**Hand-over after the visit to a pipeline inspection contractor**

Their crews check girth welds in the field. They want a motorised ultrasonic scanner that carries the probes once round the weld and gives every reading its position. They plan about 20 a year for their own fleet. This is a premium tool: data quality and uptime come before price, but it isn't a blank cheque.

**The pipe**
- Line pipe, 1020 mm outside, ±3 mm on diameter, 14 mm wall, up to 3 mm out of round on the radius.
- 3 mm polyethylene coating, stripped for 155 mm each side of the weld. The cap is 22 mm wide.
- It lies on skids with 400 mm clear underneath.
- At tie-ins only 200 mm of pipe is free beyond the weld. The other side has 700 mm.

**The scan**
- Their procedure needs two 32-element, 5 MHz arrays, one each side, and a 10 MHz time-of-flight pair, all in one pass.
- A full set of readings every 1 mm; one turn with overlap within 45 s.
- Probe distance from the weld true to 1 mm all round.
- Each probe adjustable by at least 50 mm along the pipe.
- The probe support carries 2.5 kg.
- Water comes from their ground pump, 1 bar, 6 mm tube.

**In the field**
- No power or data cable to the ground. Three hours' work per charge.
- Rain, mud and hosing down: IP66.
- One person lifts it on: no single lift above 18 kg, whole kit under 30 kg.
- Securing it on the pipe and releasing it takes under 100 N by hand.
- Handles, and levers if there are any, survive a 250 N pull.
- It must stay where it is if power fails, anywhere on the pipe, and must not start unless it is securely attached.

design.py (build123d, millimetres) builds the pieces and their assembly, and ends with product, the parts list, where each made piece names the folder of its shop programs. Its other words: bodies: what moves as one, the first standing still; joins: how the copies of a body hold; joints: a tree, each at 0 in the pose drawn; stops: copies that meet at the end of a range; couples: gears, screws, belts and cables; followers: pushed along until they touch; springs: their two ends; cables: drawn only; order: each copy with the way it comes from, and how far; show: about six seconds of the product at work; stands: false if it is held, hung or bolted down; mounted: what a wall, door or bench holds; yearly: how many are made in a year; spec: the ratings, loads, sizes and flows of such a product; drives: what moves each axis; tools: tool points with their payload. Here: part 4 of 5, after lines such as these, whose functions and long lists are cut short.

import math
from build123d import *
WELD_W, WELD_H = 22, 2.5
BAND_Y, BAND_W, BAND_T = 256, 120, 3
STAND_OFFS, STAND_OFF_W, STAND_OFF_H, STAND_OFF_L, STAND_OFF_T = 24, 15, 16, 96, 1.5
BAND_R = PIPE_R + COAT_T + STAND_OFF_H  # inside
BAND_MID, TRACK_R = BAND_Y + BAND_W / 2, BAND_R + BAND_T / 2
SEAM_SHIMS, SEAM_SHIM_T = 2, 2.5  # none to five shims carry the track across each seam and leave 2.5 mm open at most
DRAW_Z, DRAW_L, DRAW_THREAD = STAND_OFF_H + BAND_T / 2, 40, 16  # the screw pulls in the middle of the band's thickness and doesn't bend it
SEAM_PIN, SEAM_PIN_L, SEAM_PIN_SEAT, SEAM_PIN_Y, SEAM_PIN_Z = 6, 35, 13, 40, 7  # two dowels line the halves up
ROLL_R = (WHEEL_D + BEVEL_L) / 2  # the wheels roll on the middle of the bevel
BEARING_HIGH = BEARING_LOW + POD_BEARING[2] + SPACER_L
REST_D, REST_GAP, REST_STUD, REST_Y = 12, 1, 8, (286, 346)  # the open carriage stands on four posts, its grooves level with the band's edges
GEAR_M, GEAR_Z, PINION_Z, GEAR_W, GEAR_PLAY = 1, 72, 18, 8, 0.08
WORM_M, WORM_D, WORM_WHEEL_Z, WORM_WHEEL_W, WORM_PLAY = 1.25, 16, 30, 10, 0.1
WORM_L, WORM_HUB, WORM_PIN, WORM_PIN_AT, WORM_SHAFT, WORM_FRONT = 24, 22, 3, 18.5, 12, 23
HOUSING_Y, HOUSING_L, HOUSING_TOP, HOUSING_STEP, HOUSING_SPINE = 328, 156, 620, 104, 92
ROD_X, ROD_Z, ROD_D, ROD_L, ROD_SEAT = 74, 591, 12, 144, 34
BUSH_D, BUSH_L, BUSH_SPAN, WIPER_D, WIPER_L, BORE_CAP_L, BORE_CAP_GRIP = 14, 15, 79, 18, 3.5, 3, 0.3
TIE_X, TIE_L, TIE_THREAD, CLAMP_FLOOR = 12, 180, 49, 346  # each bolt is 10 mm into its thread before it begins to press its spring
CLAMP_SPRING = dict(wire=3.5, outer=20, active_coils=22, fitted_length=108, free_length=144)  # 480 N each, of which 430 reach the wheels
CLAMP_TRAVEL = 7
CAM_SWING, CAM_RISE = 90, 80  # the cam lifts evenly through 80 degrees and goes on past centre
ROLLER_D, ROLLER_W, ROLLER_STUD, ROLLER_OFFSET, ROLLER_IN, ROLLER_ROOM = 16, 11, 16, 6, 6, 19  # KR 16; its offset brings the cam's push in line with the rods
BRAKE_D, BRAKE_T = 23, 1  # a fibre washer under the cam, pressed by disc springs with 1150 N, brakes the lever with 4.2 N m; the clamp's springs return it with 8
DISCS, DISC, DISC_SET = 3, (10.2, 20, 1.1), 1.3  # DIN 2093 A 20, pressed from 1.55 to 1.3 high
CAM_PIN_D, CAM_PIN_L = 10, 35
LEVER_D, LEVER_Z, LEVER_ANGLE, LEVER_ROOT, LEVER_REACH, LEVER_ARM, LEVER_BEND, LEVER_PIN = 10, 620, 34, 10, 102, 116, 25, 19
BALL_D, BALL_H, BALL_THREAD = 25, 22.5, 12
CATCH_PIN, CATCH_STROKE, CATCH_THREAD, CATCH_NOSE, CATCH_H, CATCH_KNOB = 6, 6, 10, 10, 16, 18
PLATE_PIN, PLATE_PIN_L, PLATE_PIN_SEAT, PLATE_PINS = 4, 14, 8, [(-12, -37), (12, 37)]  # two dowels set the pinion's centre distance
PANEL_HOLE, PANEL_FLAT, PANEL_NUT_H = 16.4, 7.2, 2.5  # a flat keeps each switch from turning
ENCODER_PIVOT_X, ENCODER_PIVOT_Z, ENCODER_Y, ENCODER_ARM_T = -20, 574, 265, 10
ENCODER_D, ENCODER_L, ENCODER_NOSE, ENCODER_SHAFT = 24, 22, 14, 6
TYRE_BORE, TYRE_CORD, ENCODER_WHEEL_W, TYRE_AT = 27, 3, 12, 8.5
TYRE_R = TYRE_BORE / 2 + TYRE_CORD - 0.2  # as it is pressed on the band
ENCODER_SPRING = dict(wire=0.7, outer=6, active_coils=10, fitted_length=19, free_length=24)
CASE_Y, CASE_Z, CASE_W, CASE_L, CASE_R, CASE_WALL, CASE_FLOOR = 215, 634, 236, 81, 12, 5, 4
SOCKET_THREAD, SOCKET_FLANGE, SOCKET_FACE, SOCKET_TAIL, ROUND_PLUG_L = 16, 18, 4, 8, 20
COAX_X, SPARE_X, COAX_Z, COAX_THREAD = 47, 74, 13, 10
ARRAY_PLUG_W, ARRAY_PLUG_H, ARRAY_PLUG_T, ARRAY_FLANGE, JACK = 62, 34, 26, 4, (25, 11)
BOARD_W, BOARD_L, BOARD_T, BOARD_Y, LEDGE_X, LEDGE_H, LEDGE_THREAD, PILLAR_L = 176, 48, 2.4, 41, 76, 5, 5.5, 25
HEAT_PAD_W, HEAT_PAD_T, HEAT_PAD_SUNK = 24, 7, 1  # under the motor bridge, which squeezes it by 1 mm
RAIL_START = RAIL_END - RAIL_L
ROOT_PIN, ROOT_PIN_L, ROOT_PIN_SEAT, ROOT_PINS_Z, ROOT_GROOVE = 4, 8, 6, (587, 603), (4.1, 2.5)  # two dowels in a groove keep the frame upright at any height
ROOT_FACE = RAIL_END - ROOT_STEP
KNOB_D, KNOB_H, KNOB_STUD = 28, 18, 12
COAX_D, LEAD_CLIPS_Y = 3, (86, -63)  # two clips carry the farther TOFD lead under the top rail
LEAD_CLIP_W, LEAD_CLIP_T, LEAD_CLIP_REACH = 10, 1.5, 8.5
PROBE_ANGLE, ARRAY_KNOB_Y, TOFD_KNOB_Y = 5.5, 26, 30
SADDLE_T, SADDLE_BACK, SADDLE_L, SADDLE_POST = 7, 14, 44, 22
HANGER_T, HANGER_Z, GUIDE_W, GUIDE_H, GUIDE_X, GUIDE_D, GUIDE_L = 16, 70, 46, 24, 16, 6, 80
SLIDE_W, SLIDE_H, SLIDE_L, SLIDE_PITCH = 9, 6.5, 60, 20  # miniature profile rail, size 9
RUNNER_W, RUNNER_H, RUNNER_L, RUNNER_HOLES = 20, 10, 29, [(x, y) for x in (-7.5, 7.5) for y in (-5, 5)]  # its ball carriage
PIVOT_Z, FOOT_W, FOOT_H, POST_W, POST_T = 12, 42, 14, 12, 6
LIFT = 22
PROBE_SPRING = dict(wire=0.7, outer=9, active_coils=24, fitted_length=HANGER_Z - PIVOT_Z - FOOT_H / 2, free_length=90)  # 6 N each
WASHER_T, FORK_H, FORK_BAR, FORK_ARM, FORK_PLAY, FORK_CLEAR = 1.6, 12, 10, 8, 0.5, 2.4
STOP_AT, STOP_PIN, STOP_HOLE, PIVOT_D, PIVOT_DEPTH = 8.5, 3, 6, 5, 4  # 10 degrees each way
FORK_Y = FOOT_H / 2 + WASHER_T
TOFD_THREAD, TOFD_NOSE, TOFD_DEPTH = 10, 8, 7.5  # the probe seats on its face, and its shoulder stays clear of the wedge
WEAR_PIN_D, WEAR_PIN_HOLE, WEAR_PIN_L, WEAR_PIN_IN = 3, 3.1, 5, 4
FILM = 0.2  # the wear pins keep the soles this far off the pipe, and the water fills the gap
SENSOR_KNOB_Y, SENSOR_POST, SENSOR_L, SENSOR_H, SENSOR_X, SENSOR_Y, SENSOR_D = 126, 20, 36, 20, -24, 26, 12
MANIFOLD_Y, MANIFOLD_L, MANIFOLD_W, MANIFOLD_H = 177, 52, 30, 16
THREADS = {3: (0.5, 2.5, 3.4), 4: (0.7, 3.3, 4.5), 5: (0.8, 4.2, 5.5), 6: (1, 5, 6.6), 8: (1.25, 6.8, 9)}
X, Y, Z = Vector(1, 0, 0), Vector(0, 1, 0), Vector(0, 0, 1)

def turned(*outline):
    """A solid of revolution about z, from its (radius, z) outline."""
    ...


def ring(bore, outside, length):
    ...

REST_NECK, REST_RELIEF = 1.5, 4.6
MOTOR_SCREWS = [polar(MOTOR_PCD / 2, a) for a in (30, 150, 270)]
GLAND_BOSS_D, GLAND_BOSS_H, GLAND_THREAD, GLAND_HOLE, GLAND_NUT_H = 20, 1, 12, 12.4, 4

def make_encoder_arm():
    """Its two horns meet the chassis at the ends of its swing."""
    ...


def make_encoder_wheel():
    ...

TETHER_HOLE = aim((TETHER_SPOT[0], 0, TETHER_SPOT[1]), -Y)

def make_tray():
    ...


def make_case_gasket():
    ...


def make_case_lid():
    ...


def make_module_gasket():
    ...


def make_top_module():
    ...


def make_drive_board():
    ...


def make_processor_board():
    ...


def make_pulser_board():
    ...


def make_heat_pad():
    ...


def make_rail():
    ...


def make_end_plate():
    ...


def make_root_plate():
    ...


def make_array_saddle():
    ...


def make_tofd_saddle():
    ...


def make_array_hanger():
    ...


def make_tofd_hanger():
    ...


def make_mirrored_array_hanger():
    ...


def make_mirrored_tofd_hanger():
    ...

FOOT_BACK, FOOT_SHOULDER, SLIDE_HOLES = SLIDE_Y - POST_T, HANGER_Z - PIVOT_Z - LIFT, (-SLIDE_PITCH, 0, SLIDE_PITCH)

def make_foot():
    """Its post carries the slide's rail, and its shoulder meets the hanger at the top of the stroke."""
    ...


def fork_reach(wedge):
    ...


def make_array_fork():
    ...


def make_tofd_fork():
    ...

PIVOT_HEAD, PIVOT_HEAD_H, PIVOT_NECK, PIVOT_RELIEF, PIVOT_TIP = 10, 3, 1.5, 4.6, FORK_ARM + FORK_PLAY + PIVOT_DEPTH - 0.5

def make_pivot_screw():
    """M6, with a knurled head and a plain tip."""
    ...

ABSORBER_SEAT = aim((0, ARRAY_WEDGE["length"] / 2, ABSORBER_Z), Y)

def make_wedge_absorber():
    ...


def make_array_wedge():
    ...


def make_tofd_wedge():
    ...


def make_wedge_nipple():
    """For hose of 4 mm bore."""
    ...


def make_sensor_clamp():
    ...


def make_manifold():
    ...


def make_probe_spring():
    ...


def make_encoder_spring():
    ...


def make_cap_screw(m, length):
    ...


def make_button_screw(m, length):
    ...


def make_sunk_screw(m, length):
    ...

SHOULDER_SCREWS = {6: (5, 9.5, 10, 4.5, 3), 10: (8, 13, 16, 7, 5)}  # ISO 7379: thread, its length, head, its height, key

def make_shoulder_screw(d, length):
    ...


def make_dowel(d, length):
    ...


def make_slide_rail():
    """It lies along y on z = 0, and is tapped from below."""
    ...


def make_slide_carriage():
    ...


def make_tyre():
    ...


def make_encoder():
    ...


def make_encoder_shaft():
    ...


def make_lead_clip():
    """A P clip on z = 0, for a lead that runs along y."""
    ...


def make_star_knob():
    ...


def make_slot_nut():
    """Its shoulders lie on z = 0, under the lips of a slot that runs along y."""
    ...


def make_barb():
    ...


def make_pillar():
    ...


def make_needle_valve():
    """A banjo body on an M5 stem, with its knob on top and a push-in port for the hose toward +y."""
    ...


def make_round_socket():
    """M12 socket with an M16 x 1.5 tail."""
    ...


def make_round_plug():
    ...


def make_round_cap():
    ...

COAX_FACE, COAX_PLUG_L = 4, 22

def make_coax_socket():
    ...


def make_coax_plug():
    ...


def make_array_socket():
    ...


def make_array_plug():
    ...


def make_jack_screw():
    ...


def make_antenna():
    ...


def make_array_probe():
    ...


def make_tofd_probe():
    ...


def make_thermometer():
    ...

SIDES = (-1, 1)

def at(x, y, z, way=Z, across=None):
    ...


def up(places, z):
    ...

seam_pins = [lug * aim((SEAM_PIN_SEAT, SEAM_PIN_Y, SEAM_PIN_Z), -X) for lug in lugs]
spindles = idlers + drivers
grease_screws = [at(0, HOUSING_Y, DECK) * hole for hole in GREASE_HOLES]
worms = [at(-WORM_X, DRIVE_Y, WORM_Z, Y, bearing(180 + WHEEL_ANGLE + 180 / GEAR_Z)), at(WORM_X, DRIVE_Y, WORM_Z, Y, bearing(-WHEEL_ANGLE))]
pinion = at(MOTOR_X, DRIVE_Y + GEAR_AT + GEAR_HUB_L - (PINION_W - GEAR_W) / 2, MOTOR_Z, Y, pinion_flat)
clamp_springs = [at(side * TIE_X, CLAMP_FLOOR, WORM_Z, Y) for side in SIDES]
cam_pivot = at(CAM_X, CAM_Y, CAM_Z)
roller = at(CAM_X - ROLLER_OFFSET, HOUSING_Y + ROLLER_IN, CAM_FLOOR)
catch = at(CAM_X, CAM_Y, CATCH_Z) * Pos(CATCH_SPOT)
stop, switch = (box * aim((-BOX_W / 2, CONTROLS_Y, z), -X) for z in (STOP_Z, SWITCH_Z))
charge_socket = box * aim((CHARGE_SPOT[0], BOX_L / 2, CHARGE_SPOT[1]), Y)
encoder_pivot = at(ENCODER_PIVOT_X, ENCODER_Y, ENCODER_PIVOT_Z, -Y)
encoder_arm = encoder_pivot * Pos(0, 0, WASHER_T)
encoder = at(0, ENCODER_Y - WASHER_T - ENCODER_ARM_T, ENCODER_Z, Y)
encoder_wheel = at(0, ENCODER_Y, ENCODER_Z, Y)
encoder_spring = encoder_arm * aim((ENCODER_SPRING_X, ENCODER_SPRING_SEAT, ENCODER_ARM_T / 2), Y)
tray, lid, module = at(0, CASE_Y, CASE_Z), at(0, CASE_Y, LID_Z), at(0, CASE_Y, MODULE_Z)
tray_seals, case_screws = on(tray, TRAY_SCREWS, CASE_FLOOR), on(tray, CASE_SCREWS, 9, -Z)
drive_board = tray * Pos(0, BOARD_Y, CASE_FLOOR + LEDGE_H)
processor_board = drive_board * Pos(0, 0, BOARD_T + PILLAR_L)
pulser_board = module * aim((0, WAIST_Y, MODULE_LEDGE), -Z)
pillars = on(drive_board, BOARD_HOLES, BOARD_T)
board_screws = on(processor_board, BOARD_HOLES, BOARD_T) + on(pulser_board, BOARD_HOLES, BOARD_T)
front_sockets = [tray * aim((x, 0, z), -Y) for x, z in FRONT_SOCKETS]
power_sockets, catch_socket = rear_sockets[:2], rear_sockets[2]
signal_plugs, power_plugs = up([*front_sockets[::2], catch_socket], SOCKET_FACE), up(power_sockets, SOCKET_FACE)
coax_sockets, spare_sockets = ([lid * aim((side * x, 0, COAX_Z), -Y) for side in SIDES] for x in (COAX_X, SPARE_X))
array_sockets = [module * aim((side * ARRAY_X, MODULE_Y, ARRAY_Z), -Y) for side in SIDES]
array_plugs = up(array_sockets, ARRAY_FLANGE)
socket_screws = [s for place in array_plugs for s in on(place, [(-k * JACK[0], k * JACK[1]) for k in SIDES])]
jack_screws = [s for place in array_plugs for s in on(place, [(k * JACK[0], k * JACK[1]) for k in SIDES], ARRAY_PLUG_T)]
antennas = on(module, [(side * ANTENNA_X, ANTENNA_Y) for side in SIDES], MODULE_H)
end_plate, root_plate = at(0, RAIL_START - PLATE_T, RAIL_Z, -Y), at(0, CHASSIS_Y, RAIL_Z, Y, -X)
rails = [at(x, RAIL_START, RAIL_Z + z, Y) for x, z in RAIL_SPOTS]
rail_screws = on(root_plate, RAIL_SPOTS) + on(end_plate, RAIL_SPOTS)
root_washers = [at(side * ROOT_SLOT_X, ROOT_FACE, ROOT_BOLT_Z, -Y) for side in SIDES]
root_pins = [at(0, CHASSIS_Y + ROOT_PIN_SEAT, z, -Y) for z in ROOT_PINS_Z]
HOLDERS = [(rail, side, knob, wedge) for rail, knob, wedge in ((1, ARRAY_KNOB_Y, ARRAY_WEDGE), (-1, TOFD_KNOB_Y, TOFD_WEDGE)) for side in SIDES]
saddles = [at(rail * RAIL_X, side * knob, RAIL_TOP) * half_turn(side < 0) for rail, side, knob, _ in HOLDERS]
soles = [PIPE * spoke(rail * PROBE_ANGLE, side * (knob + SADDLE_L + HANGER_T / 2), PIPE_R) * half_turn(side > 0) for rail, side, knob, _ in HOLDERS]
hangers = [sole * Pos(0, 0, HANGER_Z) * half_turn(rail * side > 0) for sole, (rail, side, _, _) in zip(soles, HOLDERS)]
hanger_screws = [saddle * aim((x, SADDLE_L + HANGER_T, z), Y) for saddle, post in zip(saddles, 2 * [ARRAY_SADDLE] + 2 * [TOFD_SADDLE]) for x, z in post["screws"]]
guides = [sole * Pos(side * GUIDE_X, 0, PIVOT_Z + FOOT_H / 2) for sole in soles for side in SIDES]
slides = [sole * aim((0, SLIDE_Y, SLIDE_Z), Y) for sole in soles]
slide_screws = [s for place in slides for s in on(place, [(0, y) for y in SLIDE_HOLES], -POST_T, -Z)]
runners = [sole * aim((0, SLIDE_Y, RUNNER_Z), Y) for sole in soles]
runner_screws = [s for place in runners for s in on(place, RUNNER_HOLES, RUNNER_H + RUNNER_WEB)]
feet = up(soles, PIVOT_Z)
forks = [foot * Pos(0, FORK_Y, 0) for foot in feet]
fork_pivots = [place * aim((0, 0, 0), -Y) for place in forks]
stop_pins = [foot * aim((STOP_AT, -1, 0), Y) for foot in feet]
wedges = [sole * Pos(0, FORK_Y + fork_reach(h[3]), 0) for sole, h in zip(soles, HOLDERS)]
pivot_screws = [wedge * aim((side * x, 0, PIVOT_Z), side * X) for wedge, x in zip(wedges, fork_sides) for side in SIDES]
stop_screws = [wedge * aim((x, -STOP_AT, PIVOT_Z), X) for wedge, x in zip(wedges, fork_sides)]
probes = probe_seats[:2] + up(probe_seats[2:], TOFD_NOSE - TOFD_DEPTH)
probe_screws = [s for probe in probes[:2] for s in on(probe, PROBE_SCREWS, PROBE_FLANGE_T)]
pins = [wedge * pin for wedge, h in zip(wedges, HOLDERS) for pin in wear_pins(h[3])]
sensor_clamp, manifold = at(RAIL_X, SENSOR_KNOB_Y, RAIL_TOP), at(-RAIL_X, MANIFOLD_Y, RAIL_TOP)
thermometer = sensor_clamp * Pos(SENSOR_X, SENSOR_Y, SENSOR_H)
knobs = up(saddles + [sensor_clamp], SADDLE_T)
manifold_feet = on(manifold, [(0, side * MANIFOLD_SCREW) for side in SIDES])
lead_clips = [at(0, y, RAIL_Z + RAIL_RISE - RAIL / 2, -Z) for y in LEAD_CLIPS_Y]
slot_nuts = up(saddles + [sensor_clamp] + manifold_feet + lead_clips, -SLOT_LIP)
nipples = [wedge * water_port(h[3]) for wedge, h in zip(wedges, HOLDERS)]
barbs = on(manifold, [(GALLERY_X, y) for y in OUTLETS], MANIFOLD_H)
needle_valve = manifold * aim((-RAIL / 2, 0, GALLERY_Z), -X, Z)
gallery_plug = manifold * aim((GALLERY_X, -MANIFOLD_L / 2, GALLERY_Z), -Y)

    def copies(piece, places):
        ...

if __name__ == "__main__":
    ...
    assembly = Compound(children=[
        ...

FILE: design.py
        encoder_arm * make_encoder_arm(),  # Encoder arm-1
        encoder * make_encoder(),  # Encoder-1
        encoder * make_encoder_shaft(),  # Encoder shaft-1
        encoder_wheel * make_encoder_wheel(),  # Encoder wheel-1
        encoder_wheel * Pos(0, 0, TYRE_AT) * make_tyre(),  # Encoder tyre-1
        encoder_spring * make_encoder_spring(),  # Encoder spring-1
        tray * make_tray(),  # Tray-1
        *copies(ring(5.3, 10, 1), tray_seals),  # Tray seal
        *copies(make_button_screw(5, 12), up(tray_seals, 1)),  # Tray screw
        lid * make_case_gasket(),  # Case gasket-1
        lid * make_case_lid(),  # Case lid-1
        module * make_module_gasket(),  # Module gasket-1
        module * make_top_module(),  # Top module-1
        *copies(make_cap_screw(4, 80), case_screws),  # Case screw
        tray * Pos(0, BOARD_Y, CASE_FLOOR - HEAT_PAD_SUNK) * make_heat_pad(),  # Heat pad-1
        drive_board * make_drive_board(),  # Drive board-1
        processor_board * make_processor_board(),  # Processor board-1
        pulser_board * make_pulser_board(),  # Pulser board-1
        *copies(make_pillar(), pillars),  # Board pillar
        *copies(make_cap_screw(3, 6), board_screws),  # Board screw
        *copies(make_round_socket(), [*front_sockets, catch_socket]),  # Signal socket
        *copies(make_round_socket(), power_sockets),  # Power socket
        *copies(make_round_plug(), signal_plugs),  # Signal plug
        *copies(make_round_plug(), power_plugs),  # Power plug
        *copies(make_round_cap(), up([front_sockets[1], charge_socket], SOCKET_FACE)),  # Socket cap
        *copies(make_coax_socket(), coax_sockets),  # Coax socket
        *copies(make_coax_socket(), spare_sockets),  # Spare socket
        *copies(make_coax_plug(), up(coax_sockets, COAX_FACE)),  # Coax plug
        *copies(make_array_socket(), array_sockets),  # Array socket
        *copies(make_sunk_screw(3, 8), socket_screws),  # Socket screw
        tray * TETHER_HOLE * make_cap_screw(3, 6),  # Tether screw-1
        *copies(make_button_screw(5, 8), grease_screws),  # Grease screw
        *copies(make_array_plug(), array_plugs),  # Array plug
        *copies(make_jack_screw(), jack_screws),  # Jack screw
        *copies(make_antenna(), antennas),  # Antenna
        root_plate * make_root_plate(),  # Root plate-1
        *copies(make_dowel(ROOT_PIN, ROOT_PIN_L), root_pins),  # Root pin
        *copies(make_rail(), rails),  # Rail
        end_plate * make_end_plate(),  # End plate-1
        *copies(make_sunk_screw(5, 16), rail_screws),  # Rail screw
        *copies(ring(6.4, 18, WASHER_T), root_washers),  # Root washer
        *copies(make_cap_screw(6, 20), up(root_washers, WASHER_T)),  # Root bolt
        *copies(make_array_saddle(), saddles[:2]),  # Array saddle
        *copies(make_tofd_saddle(), saddles[2:]),  # TOFD saddle
        *copies(make_star_knob(), knobs),  # Star knob
        *copies(make_slot_nut(), slot_nuts),  # Slot nut
        *copies(make_lead_clip(), lead_clips),  # Lead clip
        *copies(make_button_screw(5, 8), up(lead_clips, 2 * LEAD_CLIP_T)),  # Clip screw

        hangers[0] * make_array_hanger(),  # Array hanger-1
        hangers[1] * make_mirrored_array_hanger(),  # Mirrored array hanger-1
        hangers[2] * make_mirrored_tofd_hanger(),  # Mirrored TOFD hanger-1
        hangers[3] * make_tofd_hanger(),  # TOFD hanger-1
        *copies(make_cap_screw(4, 25), hanger_screws),  # Hanger screw
        *copies(make_slide_rail(), slides),  # Slide rail
        *copies(make_slide_carriage(), runners),  # Slide carriage
        *copies(make_sunk_screw(4, 10), slide_screws),  # Slide screw
        *copies(make_cap_screw(3, 6), runner_screws),  # Carriage screw
        *copies(make_shoulder_screw(GUIDE_D, GUIDE_L), guides),  # Slide rod
        *copies(make_probe_spring(), guides),  # Probe spring
        *copies(make_foot(), feet),  # Foot
        *copies(ring(6, 8, 10), up(fork_pivots, WASHER_T + 2) + [encoder_arm]),  # Pivot bush
        *copies(ring(6.4, 12, WASHER_T), fork_pivots + [encoder_pivot]),  # Thrust washer
        *copies(make_shoulder_screw(6, 16), fork_pivots),  # Fork pivot
        *copies(make_dowel(STOP_PIN, 14), stop_pins),  # Stop pin
        *copies(make_array_fork(), forks[:2]),  # Array fork
        *copies(make_tofd_fork(), forks[2:]),  # TOFD fork
        *copies(make_pivot_screw(), pivot_screws),  # Pivot screw
        *copies(make_button_screw(3, 12), stop_screws),  # Stop screw
        *copies(make_array_wedge(), wedges[:2]),  # Array wedge
        *copies(make_tofd_wedge(), wedges[2:]),  # TOFD wedge
        *copies(make_wedge_absorber(), [wedge * ABSORBER_SEAT for wedge in wedges[:2]]),  # Wedge absorber
        *copies(turned((0, 0), (WEAR_PIN_D / 2, 0), (WEAR_PIN_D / 2, WEAR_PIN_L), (0, WEAR_PIN_L)), pins),  # Wear pin
        *copies(make_wedge_nipple(), nipples),  # Wedge nipple
        *copies(make_array_probe(), probes[:2]),  # Array probe
        *copies(make_cap_screw(3, 12), probe_screws),  # Probe screw
        *copies(make_tofd_probe(), probes[2:]),  # TOFD probe
        sensor_clamp * make_sensor_clamp(),  # Sensor clamp-1
        thermometer * make_thermometer(),  # Thermometer-1
        manifold * make_manifold(),  # Manifold-1
        *copies(make_cap_screw(5, 16), up(manifold_feet, MANIFOLD_H - 5)),  # Manifold screw
        *copies(make_barb(), barbs),  # Hose barb
        needle_valve * make_needle_valve(),  # Needle valve-1
        gallery_plug * make_button_screw(5, 4),  # Gallery plug-1
    ])


def names(piece, *numbers):
    return [f"{piece}-{k}" for k in numbers]


def every(piece, count, first=1):
    return names(piece, *range(first, first + count))


def point(place, x=0, y=0, z=0):
    return [round(v, 3) for v in (place * Pos(x, y, z)).position]


def way(place, x=0, y=0, z=1):
    return [round(v, 6) for v in (place * Pos(x, y, z)).position - place.position]


def made(name, material, finish, **more):
    return {name: {"folder": name.lower().replace(" ", "_").replace("-", "_"), "material": material, "finish": finish, **more}}


def bought(name, sold_as, material, finish, grams, **more):
    return {name: {"bought": sold_as, "material": material, "finish": finish, "grams": grams, **more}}


def thread(male, d, pitch, start, end, x=0, y=0):
    return {"male": male, "d": d, "pitch": pitch, "from": [x, y, start], "to": [x, y, end]}


def shoulder_screw(name, d, length, grams):
    m, long = SHOULDER_SCREWS[d][:2]
    return bought(name, f"shoulder screw {d} x {length}, M{m}, ISO 7379, stainless", "stainless steel 304", "stainless steel", grams, threads=[thread(True, m, THREADS[m][0], -2.4, -long)])


ALU, STAINLESS, HARD_STAINLESS, GEAR_STEEL, EPDM = "aluminium 6061-T6", "stainless steel 304", "stainless steel 420", "case-hardening steel 16MnCr5", "rubber EPDM"
HARD_STRIP = "stainless spring steel 301"
CLEAR, PURPLE, BLACK, BRIGHT, FOAM = "#c4c7cf anodised aluminium", "#41264a paint", "#1b1b1e paint", "stainless steel", "black foam"
# Screws are set with medium thread locker, which also seals their holes; pods and gear case stand on flange sealant, and gears run in grease
SCREWS = {"Lug screw": "ISO10642 M4x10", "Shim screw": "ISO10642 M3x16", "Idler screw": "ISO4762 M4x20", "Pod screw": "ISO4762 M5x22", "Set screw": "ISO4026 M3x4", "Gear case bolt": "ISO4762 M5x40", "Plate screw": "ISO4762 M4x16",
          "Motor screw": "ISO10642 M3x10", "Cover screw": "ISO4762 M3x10", "Catch screw": "ISO4762 M5x25", "Bar screw": "ISO4762 M6x20", "Handle screw": "ISO7380 M5x30",
          "Box screw": "ISO7380 M4x10", "Box lid screw": "ISO10642 M3x12", "Bracket screw": "ISO4762 M4x22", "Tray screw": "ISO7380 M5x12", "Case screw": "ISO4762 M4x80", "Board screw": "ISO4762 M3x6",
          "Socket screw": "ISO10642 M3x8", "Tether screw": "ISO4762 M3x6", "Grease screw": "ISO7380 M5x8", "Rail screw": "ISO10642 M5x16", "Root bolt": "ISO4762 M6x20", "Hanger screw": "ISO4762 M4x25", "Stop screw": "ISO7380 M3x12", "Probe screw": "ISO4762 M3x12",
          "Manifold screw": "ISO4762 M5x16", "Slide screw": "ISO10642 M4x10", "Carriage screw": "ISO4762 M3x6", "Stop pin": "ISO2338 3x14", "Seam pin": f"ISO2338 {SEAM_PIN}x{SEAM_PIN_L}",
          "Root pin": f"ISO2338 {ROOT_PIN}x{ROOT_PIN_L}", "Plate pin": f"ISO2338 {PLATE_PIN}x{PLATE_PIN_L}", "Clip screw": "ISO7380 M5x8"}
MOTOR = "brushed DC servo motor 38 mm, 24 V 90 W, 5500 rpm, 0.155 N m at 4.4 A, with 500-line encoder, 5 V, open-collector outputs"
WORM_SET = f"matched worm gear set, module {WORM_M}, {WORM_WHEEL_Z} to 1, right hand: hardened and ground worm, throated bronze wheel"
SLIDE = f"profile rail and carriage miniature 9, stainless, with end seals, {SLIDE_L} long, rail tapped from below, 1.86 kN"
ROLLER = "stud type cam roller KR 16, stainless, sealed, M6"
CATCH = f"indexing plunger M{CATCH_THREAD} x 1, stainless, sprung pin {CATCH_PIN} with {CATCH_STROKE} of stroke, with a reed switch that closes when it is home, 30 V 0.5 A, IP67"
ENCODER = "incremental encoder 24 mm, 1000 lines, 5 V, open-collector outputs, IP67"
STOP = "emergency stop switch for a 16 mm hole, red mushroom of 30 mm, turn to release, two NC contacts, IP66"
LINE_PIPE = "line pipe 1020 x 14 with 3 mm of polyethylene, bare at its girth weld"
SOCKET_THREADS = [thread(True, SOCKET_THREAD, 1.5, 0, -SOCKET_TAIL), thread(False, 12, 1, SOCKET_FACE, -4)]
PLUG_THREADS = [thread(True, 12, 1, 0, -7)]
COAX_THREADS = [thread(True, COAX_THREAD, 1, 0, -8)]
PIECES = {
    **bought("Pipe", LINE_PIPE, "mild steel S235", "#8d6a55 paint", 470000, prop=True),
    **bought("Far coating", LINE_PIPE, "HDPE", "#6d7076 plastic", 6800, prop=True),
    **bought("Near coating", LINE_PIPE, "HDPE", "#6d7076 plastic", 2700, prop=True),
    **made("Band", HARD_STRIP, BRIGHT), **made("Seam shim", HARD_STRIP, BRIGHT), **made("Stand-off", STAINLESS, BRIGHT), **made("Band lug", STAINLESS, BRIGHT),
    **made("Chassis", ALU, PURPLE), **made("Drive housing", ALU, PURPLE), **made("Gear case", ALU, PURPLE), **made("Motor plate", ALU, BLACK),
    **made("Idler pod", ALU, BLACK), **made("Drive pod", ALU, BLACK), **made("Bearing spacer", ALU, "aluminium"), **made("Inner spacer", "stainless steel 303", BRIGHT),
    **made("Rest post", "acetal (POM)", "black plastic", threads=[thread(True, 6, 1, REST_NECK, REST_STUD)]),
    **made("Idler wheel", HARD_STAINLESS, BRIGHT), **made("Drive wheel", HARD_STAINLESS, BRIGHT),
    **made("Worm shaft", "steel C45", "bright steel"), **made("Gear", GEAR_STEEL, "bright steel"), **made("Pinion", GEAR_STEEL, "bright steel"),
    **made("Gear gasket", "foam", FOAM), **made("Cover gasket", "foam", FOAM), **made("Motor cover", "PA12", "#18181a plastic"),
    **made("Clamp spring", HARD_STRIP, BRIGHT), **made("Cam", HARD_STAINLESS, BRIGHT),
    **made("Lever", "alloy steel 42CrMo4", "nickel"), **made("Tie sleeve", STAINLESS, BRIGHT),
    **made("Front handle", STAINLESS, BRIGHT), **made("Loop handle", STAINLESS, BRIGHT), **made("Handle bar", ALU, CLEAR), **made("Handle plug", ALU, CLEAR),
    **made("Front grip", EPDM, "#55585f rubber", folder="grip"), **made("Loop grip", EPDM, "black rubber", folder="grip"),
    **made("Battery box", "PA12", "#26262a plastic"), **made("Box lid", ALU, "#a3a6b6 anodised aluminium"), **made("Box gasket", "foam", FOAM), **made("Pack pad", "foam", FOAM),
    **made("Encoder bracket", ALU, BLACK), **made("Encoder arm", ALU, BLACK), **made("Encoder wheel", ALU, CLEAR), **made("Encoder spring", STAINLESS, BRIGHT),
    **made("Tray", ALU, BLACK), **made("Case lid", ALU, "#dcdcd6 paint"), **made("Top module", ALU, "#e2dfe0 paint"),
    **made("Case gasket", "foam", FOAM), **made("Module gasket", "foam", FOAM), **made("Heat pad", "silicone", "#7f93ad rubber"),
    **made("Drive board", "FR4", "green"), **made("Processor board", "FR4", "green"), **made("Pulser board", "FR4", "green"),
    **made("Root plate", ALU, CLEAR), **made("End plate", ALU, CLEAR), **made("Rail", "aluminium 6063-T6", CLEAR),
    **made("Array saddle", ALU, CLEAR), **made("TOFD saddle", ALU, CLEAR), **made("Array hanger", ALU, CLEAR), **made("TOFD hanger", ALU, CLEAR),
    **made("Mirrored array hanger", ALU, CLEAR), **made("Mirrored TOFD hanger", ALU, CLEAR), **made("Probe spring", STAINLESS, BRIGHT),
    **made("Foot", ALU, CLEAR), **made("Array fork", ALU, CLEAR), **made("TOFD fork", ALU, CLEAR), **made("Pivot screw", "stainless steel 303", BRIGHT, threads=[thread(True, 6, 1, -PIVOT_NECK, -FORK_ARM)]),
    **made("Array wedge", "PS", "#b9b2a0 plastic"), **made("TOFD wedge", "PS", "#b9b2a0 plastic"),  # the grade is cross-linked polystyrene
    **made("Wedge nipple", "stainless steel 303", BRIGHT), **made("Wedge absorber", "rubber NBR", "black rubber"),
    **made("Sensor clamp", ALU, CLEAR), **made("Manifold", ALU, CLEAR), **made("Catch bracket", ALU, BLACK),
    **{name: {"bought": sold_as, "finish": BRIGHT} for name, sold_as in SCREWS.items()},
    "Wheel bearing outer": {"bought": "BEARING 6000"}, "Wheel bearing inner": {"bought": "BEARING 6000"}, "Worm bearing outer": {"bought": "BEARING 608"}, "Worm bearing inner": {"bought": "BEARING 608"},
    "Front bearing outer": {"bought": "BEARING 698"}, "Front bearing inner": {"bought": "BEARING 698"},
    "Box insert": {"bought": "INSERT M3x6"}, "Thrust washer": {"bought": "NYLON M6"}, "Tray seal": {"bought": "NYLON M5"}, "Box seal": {"bought": "NYLON M4"},
    **bought("Encoder tyre", f"round rubber ring {TYRE_BORE - 1} x {TYRE_CORD}, NBR 70, stretched onto its groove", "rubber NBR", "black rubber", 0.8),
    **bought("Cable gland", "cable gland M12 x 1.5, IP68, for cable of 3 to 6.5", "PA6", "black plastic", 4, threads=[thread(True, GLAND_THREAD, 1.5, 0, -8)]),
    **bought("Gland nut", "lock nut M12 x 1.5 for a cable gland", "brass C360", "nickel", 2.7, threads=[thread(False, GLAND_THREAD, 1.5, 0, GLAND_NUT_H)]),
    **bought("Pod circlip", "bore circlip DIN 472 26 x 1.2, groove 27.2 x 1.3", "spring steel", "blackened steel", 1.6, flexible=True),
    **bought("Spindle circlip", "shaft circlip DIN 471 10 x 1, groove 9.6 x 1.1", "spring steel", "blackened steel", 0.4, flexible=True),
    **bought("Gear circlip", "shaft circlip DIN 471 8 x 0.8, groove 7.6 x 0.9", "spring steel", "blackened steel", 0.2, flexible=True),
    **bought("Lip seal", "rotary shaft seal 12 x 22 x 7, type A, nbr", "rubber", "black rubber", 4.1),
    **bought("Worm", WORM_SET, GEAR_STEEL, "bright steel", 39), **bought("Worm wheel", WORM_SET, "phosphor bronze", "bronze", 126),
    **bought("Worm pin", f"slotted spring pin ISO 8752 {WORM_PIN} x {WORM_SHAFT}, heavy duty", "spring steel", "blackened steel", 0.4, flexible=True),
    **bought("Band screw", f"captive socket cap screw M6 x {DRAW_L}, {DRAW_THREAD} of thread on a thin shank, stainless", STAINLESS, BRIGHT, 9, threads=[thread(True, 6, 1, DRAW_THREAD - DRAW_L, -DRAW_L)]),
    **bought("Wheel key", "feather key 3 x 3 x 16, round ends, DIN 6885", "steel C45", "bright steel", 1.1),
    **bought("Gear key", "feather key 2 x 2 x 10, round ends, DIN 6885", "steel C45", "bright steel", 0.3),
    **bought("Motor", MOTOR, "mild steel", "blackened steel", 400, threads=[thread(False, 3, 0.5, 0, -6, *spot) for spot in MOTOR_SCREWS]),
    **bought("Motor shaft", MOTOR, "steel C45", "bright steel", 16),
    **bought("Guide rod", f"hardened and ground shaft {ROD_D} f7 x {ROD_L}, stainless", HARD_STAINLESS, BRIGHT, 125),
    **bought("Rod bush", f"wrapped composite bush {ROD_D} x {BUSH_D} x {BUSH_L}, PTFE on bronze", "phosphor bronze", "bronze", 4.6),
    **bought("Rod wiper", f"metal-cased rod wiper {ROD_D} x {WIPER_D} x {WIPER_L}", "TPU", "black rubber", 1.2),
    **bought("Bore cap", f"push-in sealing cap for a bore of {BUSH_D}", "TPE", "black plastic", 0.3),
    **bought("Disc spring", "disc spring DIN 2093 A, 20 x 10.2 x 1.1, 1520 N, stainless", HARD_STRIP, BRIGHT, 2),
    **bought("Brake washer", f"fibre friction washer {DISC[0]} x {BRAKE_D} x {BRAKE_T}", "phenolic laminate", "#6b4a32 plastic", 0.5),
    **bought("Roller stud", ROLLER, HARD_STAINLESS, BRIGHT, 10, threads=[thread(True, 6, 1, -ROLLER_STUD / 2, -ROLLER_STUD)]), **bought("Cam roller", ROLLER, HARD_STAINLESS, BRIGHT, 9),
    **bought("Slide rail", SLIDE, HARD_STAINLESS, BRIGHT, 23, threads=[thread(False, 4, 0.7, 0, SLIDE_H - 1.5, 0, y) for y in SLIDE_HOLES]),
    **bought("Slide carriage", SLIDE, HARD_STAINLESS, BRIGHT, 16, threads=[thread(False, 3, 0.5, RUNNER_H, RUNNER_H - 3, *spot) for spot in RUNNER_HOLES]),
    **bought("Tie bolt", f"socket cap screw M8 x {TIE_L}, threaded to the head, stainless", STAINLESS, BRIGHT, 68, threads=[thread(True, 8, 1.25, -4, -TIE_L)]),
    **bought("Catch", CATCH, STAINLESS, BRIGHT, 12, threads=[thread(True, CATCH_THREAD, 1, 0, -CATCH_NOSE)]), **bought("Catch pin", CATCH, HARD_STAINLESS, BRIGHT, 26),
    **bought("Lead clip", f"P clip for a cable of {COAX_D} mm, M5 hole", "PA6", "black plastic", 0.5),
    **bought("Spring washer", "heavy washer 8.4 x 20 x 2, stainless", STAINLESS, BRIGHT, 4),
    **shoulder_screw("Cam pivot", CAM_PIN_D, CAM_PIN_L, 35), **shoulder_screw("Encoder pivot", 6, 12, 6.4), **shoulder_screw("Fork pivot", 6, 16, 7.3), **shoulder_screw("Slide rod", GUIDE_D, GUIDE_L, 22),
    **bought("Lever pin", "slotted spring pin ISO 8752 3 x 14, heavy duty", "stainless spring steel 301", BRIGHT, 0.5, flexible=True),
    **bought("Ball knob", "ball knob 25 mm, M10, black", "bakelite", "black plastic", 10, threads=[thread(False, LEVER_D, 1.5, 0, BALL_THREAD)]),
    **bought("Battery pack", "lithium-ion battery pack 25.2 V 7 Ah, 7S2P, with protection circuit, thermistor, 10 A fuse, keyed XT30 socket and pull tab", "ABS", "#24468c plastic", 880),
    **bought("Pack plug", "keyed polarised battery plug XT30, 15 A", "PA6", "yellow plastic", 1.5),
    **bought("Stop button", STOP, "PA6", "yellow plastic", 10, threads=[thread(True, 16, 1, -0.5, -9.5)]), **bought("Stop button head", STOP, "PA6", "red plastic", 6),
    **bought("Main switch", "panel push button switch 16 mm, latching, flush, 36 V 10 A, IP67", STAINLESS, BRIGHT, 16, threads=[thread(True, 16, 1, 0, -15)]),
    **bought("Panel nut", "panel nut M16 x 1, 19 across flats", "brass C360", "nickel", 2.4, threads=[thread(False, 16, 1, 0, PANEL_NUT_H)]),
    **bought("Socket nut", "lock nut M16 x 1.5, 19 across flats", "brass C360", "nickel", 2.4, threads=[thread(False, SOCKET_THREAD, 1.5, 0, PANEL_NUT_H)]),
    **bought("Charge socket", "circular connector M12 T, 63 V 12 A, keyed panel socket with a flat seal, IP67", "brass C360", "nickel", 15, threads=SOCKET_THREADS),
    **bought("Encoder", ENCODER, ALU, "black paint", 40, threads=[thread(True, ENCODER_NOSE, 1, 0, ENCODER_ARM_T)]), **bought("Encoder shaft", ENCODER, STAINLESS, BRIGHT, 8),
    **bought("Board pillar", f"brass board spacer {PILLAR_L} long, M3 inside and M3 x 6 stud", "brass C360", "brass", 5.5, threads=[thread(True, 3, 0.5, -0.75, -6), thread(False, 3, 0.5, PILLAR_L, PILLAR_L - 6)]),
    **bought("Signal socket", "circular connector M12 A, 8 pins, panel socket, 30 V 2 A, IP67", "brass C360", "#2c2c30 paint", 15, threads=SOCKET_THREADS),
    **bought("Power socket", "circular connector M12 hybrid, 4 x 6 A and 4 signal pins, panel socket, IP67", "brass C360", "nickel", 15, threads=SOCKET_THREADS),
    **bought("Signal plug", "circular cable plug M12 A, 8 pins, keyed, overmoulded", "TPU", "black plastic", 12, threads=PLUG_THREADS),
    **bought("Power plug", "circular cable plug M12 hybrid, 4 x 6 A and 4 signal pins, keyed, overmoulded", "TPU", "black plastic", 12, threads=PLUG_THREADS),
    **bought("Socket cap", "sealing cap for an M12 socket", "brass C360", "nickel", 12, threads=PLUG_THREADS),
    **bought("Coax socket", "push-pull coaxial socket 50 ohm, M10 x 1, IP67", "brass C360", "#55565a paint", 6, threads=COAX_THREADS),
    **bought("Spare socket", "push-pull coaxial socket 50 ohm, M10 x 1, IP67, gold plated", "brass C360", "brass", 6, threads=COAX_THREADS),
    **bought("Coax plug", "push-pull coaxial cable plug 50 ohm", "brass C360", "black plastic", 5),
    **bought("Array socket", "phased array connector, 160 pins, keyed panel socket, IP66", STAINLESS, "blackened steel", 45, threads=[thread(False, 3, 0.5, ARRAY_FLANGE, 0, k * JACK[0], k * JACK[1]) for k in SIDES]),
    **bought("Array plug", "phased array connector, 160 pins, keyed cable plug, IP66", ALU, "#151517 paint", 90),
    **bought("Jack screw", "captive jack screw M3 for a phased array plug", STAINLESS, BRIGHT, 4, threads=[thread(True, 3, 0.5, -ARRAY_PLUG_T, -ARRAY_PLUG_T - 3.5)]),
    **bought("Antenna", "button antenna 2.4 GHz with M6 stud, IP67", "ABS", "#c9c9c9 plastic", 4, threads=[thread(True, 6, 1, 0, -5)]),
    **bought("Root washer", "large washer ISO 7093 M6, 6.4 x 18 x 1.6, stainless", STAINLESS, BRIGHT, 2.8),
    **bought("Star knob", f"star knob {KNOB_D}, five lobes, M5x{KNOB_STUD} stainless stud", "PA6-GF30", "black plastic", 10, threads=[thread(True, 5, 0.8, 0, -KNOB_STUD)]),
    **bought("Slot nut", "T-slot nut for 20 mm profile, slot 6, M5, stainless", STAINLESS, BRIGHT, 2.4, threads=[thread(False, 5, 0.8, 1.3, -3.1)]),
    **bought("Pivot bush", "wrapped composite bush 6 x 8 x 10", "phosphor bronze", "bronze", 1.7),
    **bought("Wear pin", "carbide wear pin 3 x 5", "tungsten carbide", "grey steel", 0.5),
    **bought("Array probe", "ultrasonic phased array probe, 32 elements at 0.6 mm, 5 MHz", STAINLESS, BRIGHT, 45),
    **bought("TOFD probe", "ultrasonic TOFD probe, 10 MHz, M10 x 1 case", STAINLESS, BRIGHT, 12, threads=[thread(True, TOFD_THREAD, 1, 0, -4.5)]),  # screwed in finger tight, on a drop of couplant
    **bought("Thermometer", "infrared temperature sensor M12 x 1, 5 V, IP67", STAINLESS, BRIGHT, 30, threads=[thread(True, SENSOR_D, 1, 0, -44)]),
    **bought("Hose barb", "hose barb fitting M5, hose 4 mm, straight, brass, nickel plated", "brass C360", "nickel", 3.4, threads=[thread(True, 5, 0.8, -0.8, -4.5)]),
    **bought("Needle valve", "needle valve M5 with lock nut and push-in port for 6 mm tube", "brass C360", "#3f9ad6 plastic", 12, threads=[thread(True, 5, 0.8, 0, -4)]),
    **bought("Gallery plug", "screw plug M5 with sealing ring", STAINLESS, BRIGHT, 2, threads=[thread(True, 5, 0.8, 0, -4)]),
}

HOLDER_NUMBERS = (1, 2, 3, 4)
SADDLES, FORKS, WEDGES, PROBES = (names(f"Array {piece}", 1, 2) + names(f"TOFD {piece}", 1, 2) for piece in ("saddle", "fork", "wedge", "probe"))
HANGERS = ["Array hanger-1", "Mirrored array hanger-1", "Mirrored TOFD hanger-1", "TOFD hanger-1"]
WHEELS, PODS = (names(f"Idler {piece}", 1, 2) + names(f"Drive {piece}", 1, 2) for piece in ("wheel", "pod"))
WHEEL_BODIES = ["idler 1", "idler 2", "drive wheel 1", "drive wheel 2"]


def pod_parts(k):
    return [PODS[k - 1], *names("Wheel bearing outer", k, k + 4), f"Bearing spacer-{k}", f"Pod circlip-{k}", f"Lip seal-{k}"]


def pair(piece, k):
    return every(piece, 2, 2 * k - 1)


def batch(piece, count, k):
    return every(piece, count, 1 + count * (k - 1))


def band_bars(k):
    return batch("Stand-off", STAND_OFFS // 2, k)


BODIES = {
    "pipe": ["Pipe-1", "Far coating-1", "Near coating-1", *every("Band", 2), *every("Stand-off", STAND_OFFS), *every("Band lug", 4), *every("Lug screw", 16), *every("Seam pin", 4), *every("Seam shim", 2 * SEAM_SHIMS), *every("Shim screw", 2), *every("Band screw", 2)],
    "carriage": ["Chassis-1", *pod_parts(1), *pod_parts(2), *every("Idler screw", 6), *every("Rest post", 2), *every("Rod bush", 4), *every("Rod wiper", 2), *every("Bore cap", 2), *every("Tie bolt", 2), *every("Tie sleeve", 2), *every("Spring washer", 2), *every("Clamp spring", 2),
                 "Cam pivot-1", "Brake washer-1", *every("Disc spring", DISCS), "Catch bracket-1", *every("Catch screw", 2), "Catch-1", *every("Root pin", 2),
                 "Front handle-1", "Handle plug-1", "Front grip-1", "Handle screw-1", "Encoder bracket-1", *every("Bracket screw", 2), "Encoder pivot-1", "Thrust washer-5", "Encoder spring-1",
                 "Tray-1", *every("Tray seal", 4), *every("Tray screw", 4), "Case gasket-1", "Case lid-1", "Module gasket-1", "Top module-1", *every("Case screw", 4), "Heat pad-1", "Drive board-1", "Processor board-1", "Pulser board-1",
                 *every("Board pillar", 4), *every("Board screw", 8), *every("Signal socket", 4), *every("Power socket", 2), *every("Signal plug", 3), *every("Power plug", 2), "Socket cap-1", "Tether screw-1",
                 *every("Coax socket", 2), *every("Spare socket", 2), *every("Coax plug", 2), *every("Array socket", 2), *every("Socket screw", 4), *every("Array plug", 2), *every("Jack screw", 4), *every("Antenna", 2),
                 "Root plate-1", *every("Rail", 3), "End plate-1", *every("Rail screw", 6), *every("Root washer", 2), *every("Root bolt", 2), *every("Lead clip", 2), *every("Clip screw", 2), *names("Slot nut", 8, 9),
                 "Manifold-1", *every("Manifold screw", 2), *names("Slot nut", 6, 7), *every("Hose barb", 4), "Needle valve-1", "Gallery plug-1"],
    "drive half": ["Drive housing-1", *pod_parts(3), *pod_parts(4), *every("Pod screw", 8), *names("Rest post", 3, 4), *every("Grease screw", 2), *every("Worm bearing outer", 2), *every("Front bearing outer", 2), "Gear case-1", *every("Plate pin", 2), "Gear gasket-1", "Motor plate-1", *every("Gear case bolt", 2), *every("Plate screw", 3),
                   "Motor-1", *every("Motor screw", 3), "Cover gasket-1", "Motor cover-1", *every("Cover screw", 4), *every("Cable gland", 2), *every("Gland nut", 2), *every("Guide rod", 2), "Roller stud-1",
                   "Handle bar-1", "Loop handle-1", "Loop grip-1", *every("Bar screw", 2), *names("Handle screw", 2, 3), "Battery box-1", *every("Box seal", 4), *every("Box screw", 4), *every("Box insert", 4), "Battery pack-1", "Pack plug-1",
                   "Box gasket-1", "Pack pad-1", "Box lid-1", *every("Box lid screw", 4), "Stop button-1", "Main switch-1", *every("Panel nut", 2), "Charge socket-1", "Socket nut-1", "Socket cap-2"],
    "roller": ["Cam roller-1"],
    "lever": ["Cam-1", "Lever-1", "Lever pin-1", "Ball knob-1"],
    "catch pin": ["Catch pin-1"],
    **{body: [WHEELS[k - 1], *names("Wheel bearing inner", k, k + 4), f"Inner spacer-{k}", f"Spindle circlip-{k}", *([f"Wheel key-{k - 2}", f"Worm wheel-{k - 2}"] if k > 2 else [])] for k, body in enumerate(WHEEL_BODIES, 1)},
    **{f"worm {k}": [f"{piece}-{k}" for piece in ("Worm shaft", "Worm", "Worm pin", "Worm bearing inner", "Front bearing inner", "Gear key", "Gear", "Gear circlip")] for k in (1, 2)},
    "rotor": ["Motor shaft-1", "Pinion-1", "Set screw-1"],
    "stop head": ["Stop button head-1"],
    "encoder arm": ["Encoder arm-1", "Pivot bush-5", "Encoder-1"],
    "encoder wheel": ["Encoder shaft-1", "Encoder wheel-1", "Encoder tyre-1", "Set screw-2"],
    "sensor clamp": ["Sensor clamp-1", "Thermometer-1", "Star knob-5", "Slot nut-5"],
    **{f"saddle {k}": [SADDLES[k - 1], f"Star knob-{k}", f"Slot nut-{k}", HANGERS[k - 1], *pair("Hanger screw", k), f"Slide carriage-{k}", *batch("Carriage screw", 4, k), *pair("Probe spring", k)] for k in HOLDER_NUMBERS},
    **{f"foot {k}": [f"Foot-{k}", f"Slide rail-{k}", *batch("Slide screw", 3, k), *pair("Slide rod", k), f"Pivot bush-{k}", f"Stop pin-{k}"] for k in HOLDER_NUMBERS},
    **{f"fork {k}": [FORKS[k - 1], f"Fork pivot-{k}", f"Thrust washer-{k}", *pair("Pivot screw", k), f"Stop screw-{k}"] for k in HOLDER_NUMBERS},
    **{f"wedge {k}": [WEDGES[k - 1], PROBES[k - 1], f"Wedge nipple-{k}", *every("Wear pin", 4, 4 * k - 3), *([f"Wedge absorber-{k}", *batch("Probe screw", 4, k)] if k < 3 else [])] for k in HOLDER_NUMBERS},
}

JOINS = [
    *[[bar, f"Band-{k}", "weld"] for k in (1, 2) for bar in band_bars(k)],  # three spot welds each, which leave the strip true
    *[[f"Seam pin-{k}", f"Band lug-{k}", "press"] for k in (1, 2, 3, 4)],
    ["Band-1", "Far coating-1", "clamp"],  # a screw across each seam, at 3 N m, draws both halves onto their stand-offs
    *[[f"Wheel bearing outer-{k + row}", PODS[k - 1], "press"] for k in (1, 2, 3, 4) for row in (0, 4)],  # a push fit in H7, between a shoulder and the circlip
    *[[f"Wheel bearing inner-{k + row}", WHEELS[k - 1], "press"] for k in (1, 2, 3, 4) for row in (0, 4)],
    *[[f"Lip seal-{k}", PODS[k - 1], "press"] for k in (1, 2, 3, 4)],
    *[[f"Pod circlip-{k}", PODS[k - 1], "snap"] for k in (1, 2, 3, 4)], *[[f"Spindle circlip-{k}", WHEELS[k - 1], "snap"] for k in (1, 2, 3, 4)],
    *[[f"{piece} bearing outer-{k}", "Drive housing-1", "press"] for k in (1, 2) for piece in ("Front", "Worm")],  # the rear one is a push fit, and the gear case clamps it
    *[[f"{piece}-{k}", f"Worm shaft-{k}", "press"] for k in (1, 2) for piece in ("Worm bearing inner", "Worm pin")], *[[f"Worm pin-{k}", f"Worm-{k}", "press"] for k in (1, 2)],
    *[[f"Gear circlip-{k}", f"Worm shaft-{k}", "snap"] for k in (1, 2)],
    *[[rod, "Drive housing-1", "press"] for rod in every("Guide rod", 2)], *[[pin, "Gear case-1", "press"] for pin in every("Plate pin", 2)],
    *[[piece, "Chassis-1", "press"] for piece in every("Rod bush", 4) + every("Rod wiper", 2) + every("Bore cap", 2) + every("Root pin", 2)],
    ["Lever pin-1", "Cam-1", "press"], ["Lever pin-1", "Lever-1", "press"], ["Handle plug-1", "Front handle-1", "glue"], ["Front grip-1", "Front handle-1", "glue"], ["Loop grip-1", "Loop handle-1", "glue"],
    *[[insert, "Battery box-1", "press"] for insert in every("Box insert", 4)],  # the knurled inserts are set hot
    ["Pack pad-1", "Box lid-1", "glue"],
    *[[f"Coax plug-{k}", f"Coax socket-{k}", "press"] for k in (1, 2)], ["Pack plug-1", "Battery pack-1", "press"],  # the coaxial plugs latch, and the pack's is held by its contacts
    ["Pivot bush-5", "Encoder arm-1", "press"],
    *[[f"Wedge absorber-{k}", WEDGES[k - 1], "glue"] for k in (1, 2)],
    *[[f"{piece}-{k}", f"Foot-{k}", "press"] for k in HOLDER_NUMBERS for piece in ("Pivot bush", "Stop pin")],
    *[[pin, WEDGES[k - 1], "glue"] for k in HOLDER_NUMBERS for pin in [*every("Wear pin", 4, 4 * k - 3), f"Wedge nipple-{k}"]],
]


def joint(name, kind, parent, child, place, span=None, axis=(0, 0, 1), **more):
    return {"name": name, "type": kind, "on": parent, "moves": child, "at": point(place), "axis": way(place, *axis), **({"range": span} if span else {}), **more}


PAST_CENTRE = 0.2  # the clamp falls back so far as the lever reaches its open stop
ORBIT = 185  # a full turn, and 90 mm of overlap
GIMBAL = round(2 * math.degrees(math.asin((STOP_HOLE - STOP_PIN) / 4 / STOP_AT)), 1)
SENSOR_OUT = ROOT_FACE - SENSOR_KNOB_Y - SENSOR_L
HOLDER_L = SADDLE_L + HANGER_T + 4  # from the knob to the hanger screws' heads
SENSOR_IN = SENSOR_KNOB_Y - SADDLE_BACK - ARRAY_KNOB_Y - HOLDER_L
OFFSET_OUT = [-RAIL_START - ARRAY_KNOB_Y - HOLDER_L, SENSOR_IN + SENSOR_OUT, -RAIL_START - TOFD_KNOB_Y - HOLDER_L, MANIFOLD_Y - MANIFOLD_L / 2 - TOFD_KNOB_Y - HOLDER_L]
OFFSET_IN = [knob + SADDLE_L + HANGER_T / 2 - FORK_Y - fork_reach(wedge) - wedge["length"] / 2 - WELD_W / 2 + 2 * FILM for _, _, knob, wedge in HOLDERS]
OFFSET_STOPS = [["Hanger screw-1", "End plate-1"], ["Hanger screw-3", "Sensor clamp-1"], ["Hanger screw-5", "End plate-1"], ["Hanger screw-7", "Manifold-1"]]

# Off the pipe, the springs carry three joints past 0: the clamp by 4 mm to its cam, each lift by 5 mm to its rods' heads, and the encoder arm by 4 degrees to its horn
JOINTS = [
    joint("orbit", "hinge", "pipe", "carriage", at(0, BAND_MID, 0, Y), [-ORBIT, ORBIT]),
    joint("catch", "slide", "carriage", "catch pin", catch, [0, CATCH_STROKE], holds_by=["Catch pin-1", "Catch-1"]),
    joint("lever", "hinge", "carriage", "lever", cam_pivot, [-CAM_SWING, 0], holds_by=["Disc spring-1", "Cam-1"], after={"catch": CATCH_STROKE}),
    joint("clamp", "slide", "carriage", "drive half", at(0, HOUSING_Y, ROD_Z, Y), [0, CLAMP_TRAVEL + PAST_CENTRE]),
    joint("roller", "hinge", "drive half", "roller", roller * Pos(0, 0, ROLLER_W / 2)),
    *[joint(body, "hinge", "drive half" if k > 1 else "carriage", body, spindles[k] * Pos(0, 0, BEARING_HIGH)) for k, body in enumerate(WHEEL_BODIES)],
    *[joint(f"worm {k}", "hinge", "drive half", f"worm {k}", worms[k - 1]) for k in (1, 2)],
    joint("rotor", "hinge", "drive half", "rotor", pinion),
    joint("stop", "slide", "drive half", "stop head", stop, [0, 4], (0, 0, -1), holds_by=["Stop button head-1", "Stop button-1"]),
    joint("encoder arm", "hinge", "carriage", "encoder arm", encoder_arm, [0, 8]),
    joint("encoder wheel", "hinge", "encoder arm", "encoder wheel", encoder),
    joint("sensor offset", "slide", "carriage", "sensor clamp", sensor_clamp, [-SENSOR_IN, SENSOR_OUT], (0, 1, 0), holds_by=["Slot nut-5", "Rail-2"]),
    *[joint(f"offset {k}", "slide", "carriage", f"saddle {k}", saddles[k - 1], [-OFFSET_IN[k - 1], OFFSET_OUT[k - 1]], (0, 1, 0), holds_by=[f"Slot nut-{k}", "Rail-2" if k < 3 else "Rail-1"],
            **({"after": {"sensor offset": SENSOR_OUT}} if k == 2 else {})) for k in HOLDER_NUMBERS],
    *[joint(f"lift {k}", "slide", f"saddle {k}", f"foot {k}", hangers[k - 1], [0, LIFT]) for k in HOLDER_NUMBERS],
    *[joint(f"roll {k}", "hinge", f"foot {k}", f"fork {k}", fork_pivots[k - 1], [-GIMBAL, GIMBAL], after={f"lift {k}": LIFT / 2}, holds_by="load") for k in HOLDER_NUMBERS],
    *[joint(f"pitch {k}", "hinge", f"fork {k}", f"wedge {k}", wedges[k - 1] * Pos(0, 0, PIVOT_Z), [-GIMBAL, GIMBAL], (1, 0, 0), after={f"lift {k}": LIFT / 2}, holds_by="load") for k in HOLDER_NUMBERS],
]

STOPS = [
    *[{"joint": "lever", "at": end, "between": ["Cam-1", "Chassis-1"]} for end in (-CAM_SWING, 0)],
    {"joint": "clamp", "at": 0, "between": ["Drive wheel-1", "Band-1"]},
    {"joint": "encoder arm", "at": 0, "between": ["Encoder tyre-1", "Band-1"]}, {"joint": "encoder arm", "at": 8, "between": ["Encoder arm-1", "Chassis-1"]},
    {"joint": "sensor offset", "at": -SENSOR_IN, "between": ["Sensor clamp-1", "Hanger screw-3"]}, {"joint": "sensor offset", "at": SENSOR_OUT, "between": ["Sensor clamp-1", "Root plate-1"]},
    *[{"joint": f"offset {k}", "at": OFFSET_OUT[k - 1], "between": OFFSET_STOPS[k - 1]} for k in HOLDER_NUMBERS],
    *[{"joint": f"offset {k}", "at": -OFFSET_IN[k - 1], "between": [WEDGES[k - 1], "Pipe-1"]} for k in HOLDER_NUMBERS],
    *[{"joint": f"lift {k}", "at": 0, "between": [f"Wear pin-{4 * k}", "Pipe-1"]} for k in HOLDER_NUMBERS],
    *[{"joint": f"lift {k}", "at": LIFT, "between": [f"Foot-{k}", HANGERS[k - 1]]} for k in HOLDER_NUMBERS],
    *[{"joint": f"roll {k}", "at": side * GIMBAL, "between": [FORKS[k - 1], f"Stop pin-{k}"]} for k in HOLDER_NUMBERS for side in SIDES],
    *[{"joint": f"pitch {k}", "at": side * GIMBAL, "between": [WEDGES[k - 1], f"Stop screw-{k}"]} for k in HOLDER_NUMBERS for side in SIDES],
]

COUPLES = [
    {"follows": "orbit", "drive": "drive wheel 1", "ratio": -ROLL_R / TRACK_R, "between": ["Band-1", "Drive wheel-1"], "friction": True, "planet": True},
    *[{"follows": f"idler {k}", "drive": "drive wheel 1", "ratio": -1, "between": [f"Idler wheel-{k}", "Band-1"], "friction": True, "planet": True} for k in (1, 2)],
    {"follows": "encoder wheel", "drive": "drive wheel 1", "ratio": -ROLL_R / TRACK_R * (BAND_R + BAND_T) / TYRE_R, "between": ["Encoder tyre-1", "Band-1"], "friction": True, "planet": True},
    {"follows": "worm 1", "drive": "drive wheel 1", "ratio": -WORM_WHEEL_Z, "between": ["Worm-1", "Worm wheel-1"]},
    {"follows": "worm 2", "drive": "worm 1", "ratio": -1, "between": ["Gear-2", "Gear-1"]},
    {"follows": "drive wheel 2", "drive": "worm 2", "ratio": 1 / WORM_WHEEL_Z, "between": ["Worm wheel-2", "Worm-2"]},
    {"follows": "rotor", "drive": "worm 2", "ratio": -GEAR_Z / PINION_Z, "between": ["Pinion-1", "Gear-2"]},
]


def spring(copy, place, sizes, lower, upper):
    return {"copy": copy, "from": [lower, point(place)], "to": [upper, point(place, z=sizes["fitted_length"])]}


SPRINGS = [
    *[spring(f"Clamp spring-{k}", place, CLAMP_SPRING, "drive half", "carriage") for k, place in enumerate(clamp_springs, 1)],
    spring("Encoder spring-1", encoder_spring, ENCODER_SPRING, "encoder arm", "carriage"),
    *[spring(f"Probe spring-{k + 1}", place, PROBE_SPRING, f"foot {k // 2 + 1}", f"saddle {k // 2 + 1}") for k, place in enumerate(guides)],
]


def put(copy, toward=None, travel=40, **more):
    return {"put": copy if isinstance(copy, list) else [copy], **({"from": list(toward), "travel": travel} if toward is not None else {}), **more}


def each(piece, places, travel=30, first=1, axis=(0, 0, 1)):
    """One step for each copy, which comes along its own axis."""
    return [put(f"{piece}-{k}", way(place, *axis), travel) for k, place in enumerate(places, first)]


def group(name, steps):
    return {"group": name, "steps": steps}


def rings(name, k):
    return [f"{name} outer-{k}", f"{name} inner-{k}"]


def pod_steps(k):
    out, inward = way(spindles[k - 1]), way(spindles[k - 1], z=-1)
    keyed = [put(f"Wheel key-{k - 2}", way(spindles[k - 1], 1, 0, 0), 10), put(f"Worm wheel-{k - 2}", out)] if k > 2 else []
    return group(f"pod {k}", [put(PODS[k - 1]), put(rings("Wheel bearing", k), out, 45), put([f"Bearing spacer-{k}", f"Inner spacer-{k}"], out), put(rings("Wheel bearing", k + 4), out), put(f"Pod circlip-{k}", out, 15),
                              put(f"Lip seal-{k}", inward, 15), put(WHEELS[k - 1], inward, 85), *keyed, put(f"Spindle circlip-{k}", out, 10)])


def holder_steps(k):
    sole, out = soles[k - 1], way(soles[k - 1])
    weld, away, first = way(sole, 0, 1, 0), way(sole, 0, -1, 0), 2 * k - 1
    return [
        group(f"wedge {k}", [put(WEDGES[k - 1]), put(every("Wear pin", 4, 4 * k - 3), way(sole, z=-1), 10), put(PROBES[k - 1], way(probes[k - 1]), 20),
                             *([put(batch("Probe screw", 4, k), way(probes[k - 1]), 20), put(f"Wedge absorber-{k}", weld, 10)] if k < 3 else []), put(f"Wedge nipple-{k}", out, 15)]),
        group(f"foot {k}", [put(f"Foot-{k}"), put([f"Pivot bush-{k}", f"Stop pin-{k}"], weld, 20), put([f"Slide rail-{k}", f"Slide carriage-{k}"], weld, 20), put(batch("Slide screw", 3, k), away, 15),
                            put(f"Thrust washer-{k}", weld, 15), put(FORKS[k - 1], weld, 15), put(f"Fork pivot-{k}", away),
                            put(f"@wedge {k}", weld, 50), *each("Pivot screw", pivot_screws[first - 1:first + 1], 16, first), *each("Stop screw", stop_screws[k - 1:k], 16, k)]),
        group(f"holder {k}", [put(HANGERS[k - 1]), put(pair("Probe spring", k), way(sole, z=-1), 20), put(f"@foot {k}", way(sole, z=-1), 45), put(batch("Carriage screw", 4, k), weld, 10),
                              put(pair("Slide rod", k), out, 95), put(SADDLES[k - 1], weld, 10), put(pair("Hanger screw", k), away, 30)]),
    ]


ORDER = [
    put(["Pipe-1", "Far coating-1", "Near coating-1"]),
    *[group(f"lug {k}", [put(f"Band lug-{k}"), put(f"Seam pin-{k}", way(seam_pins[k - 1]), 20)]) for k in (1, 2, 3, 4)],
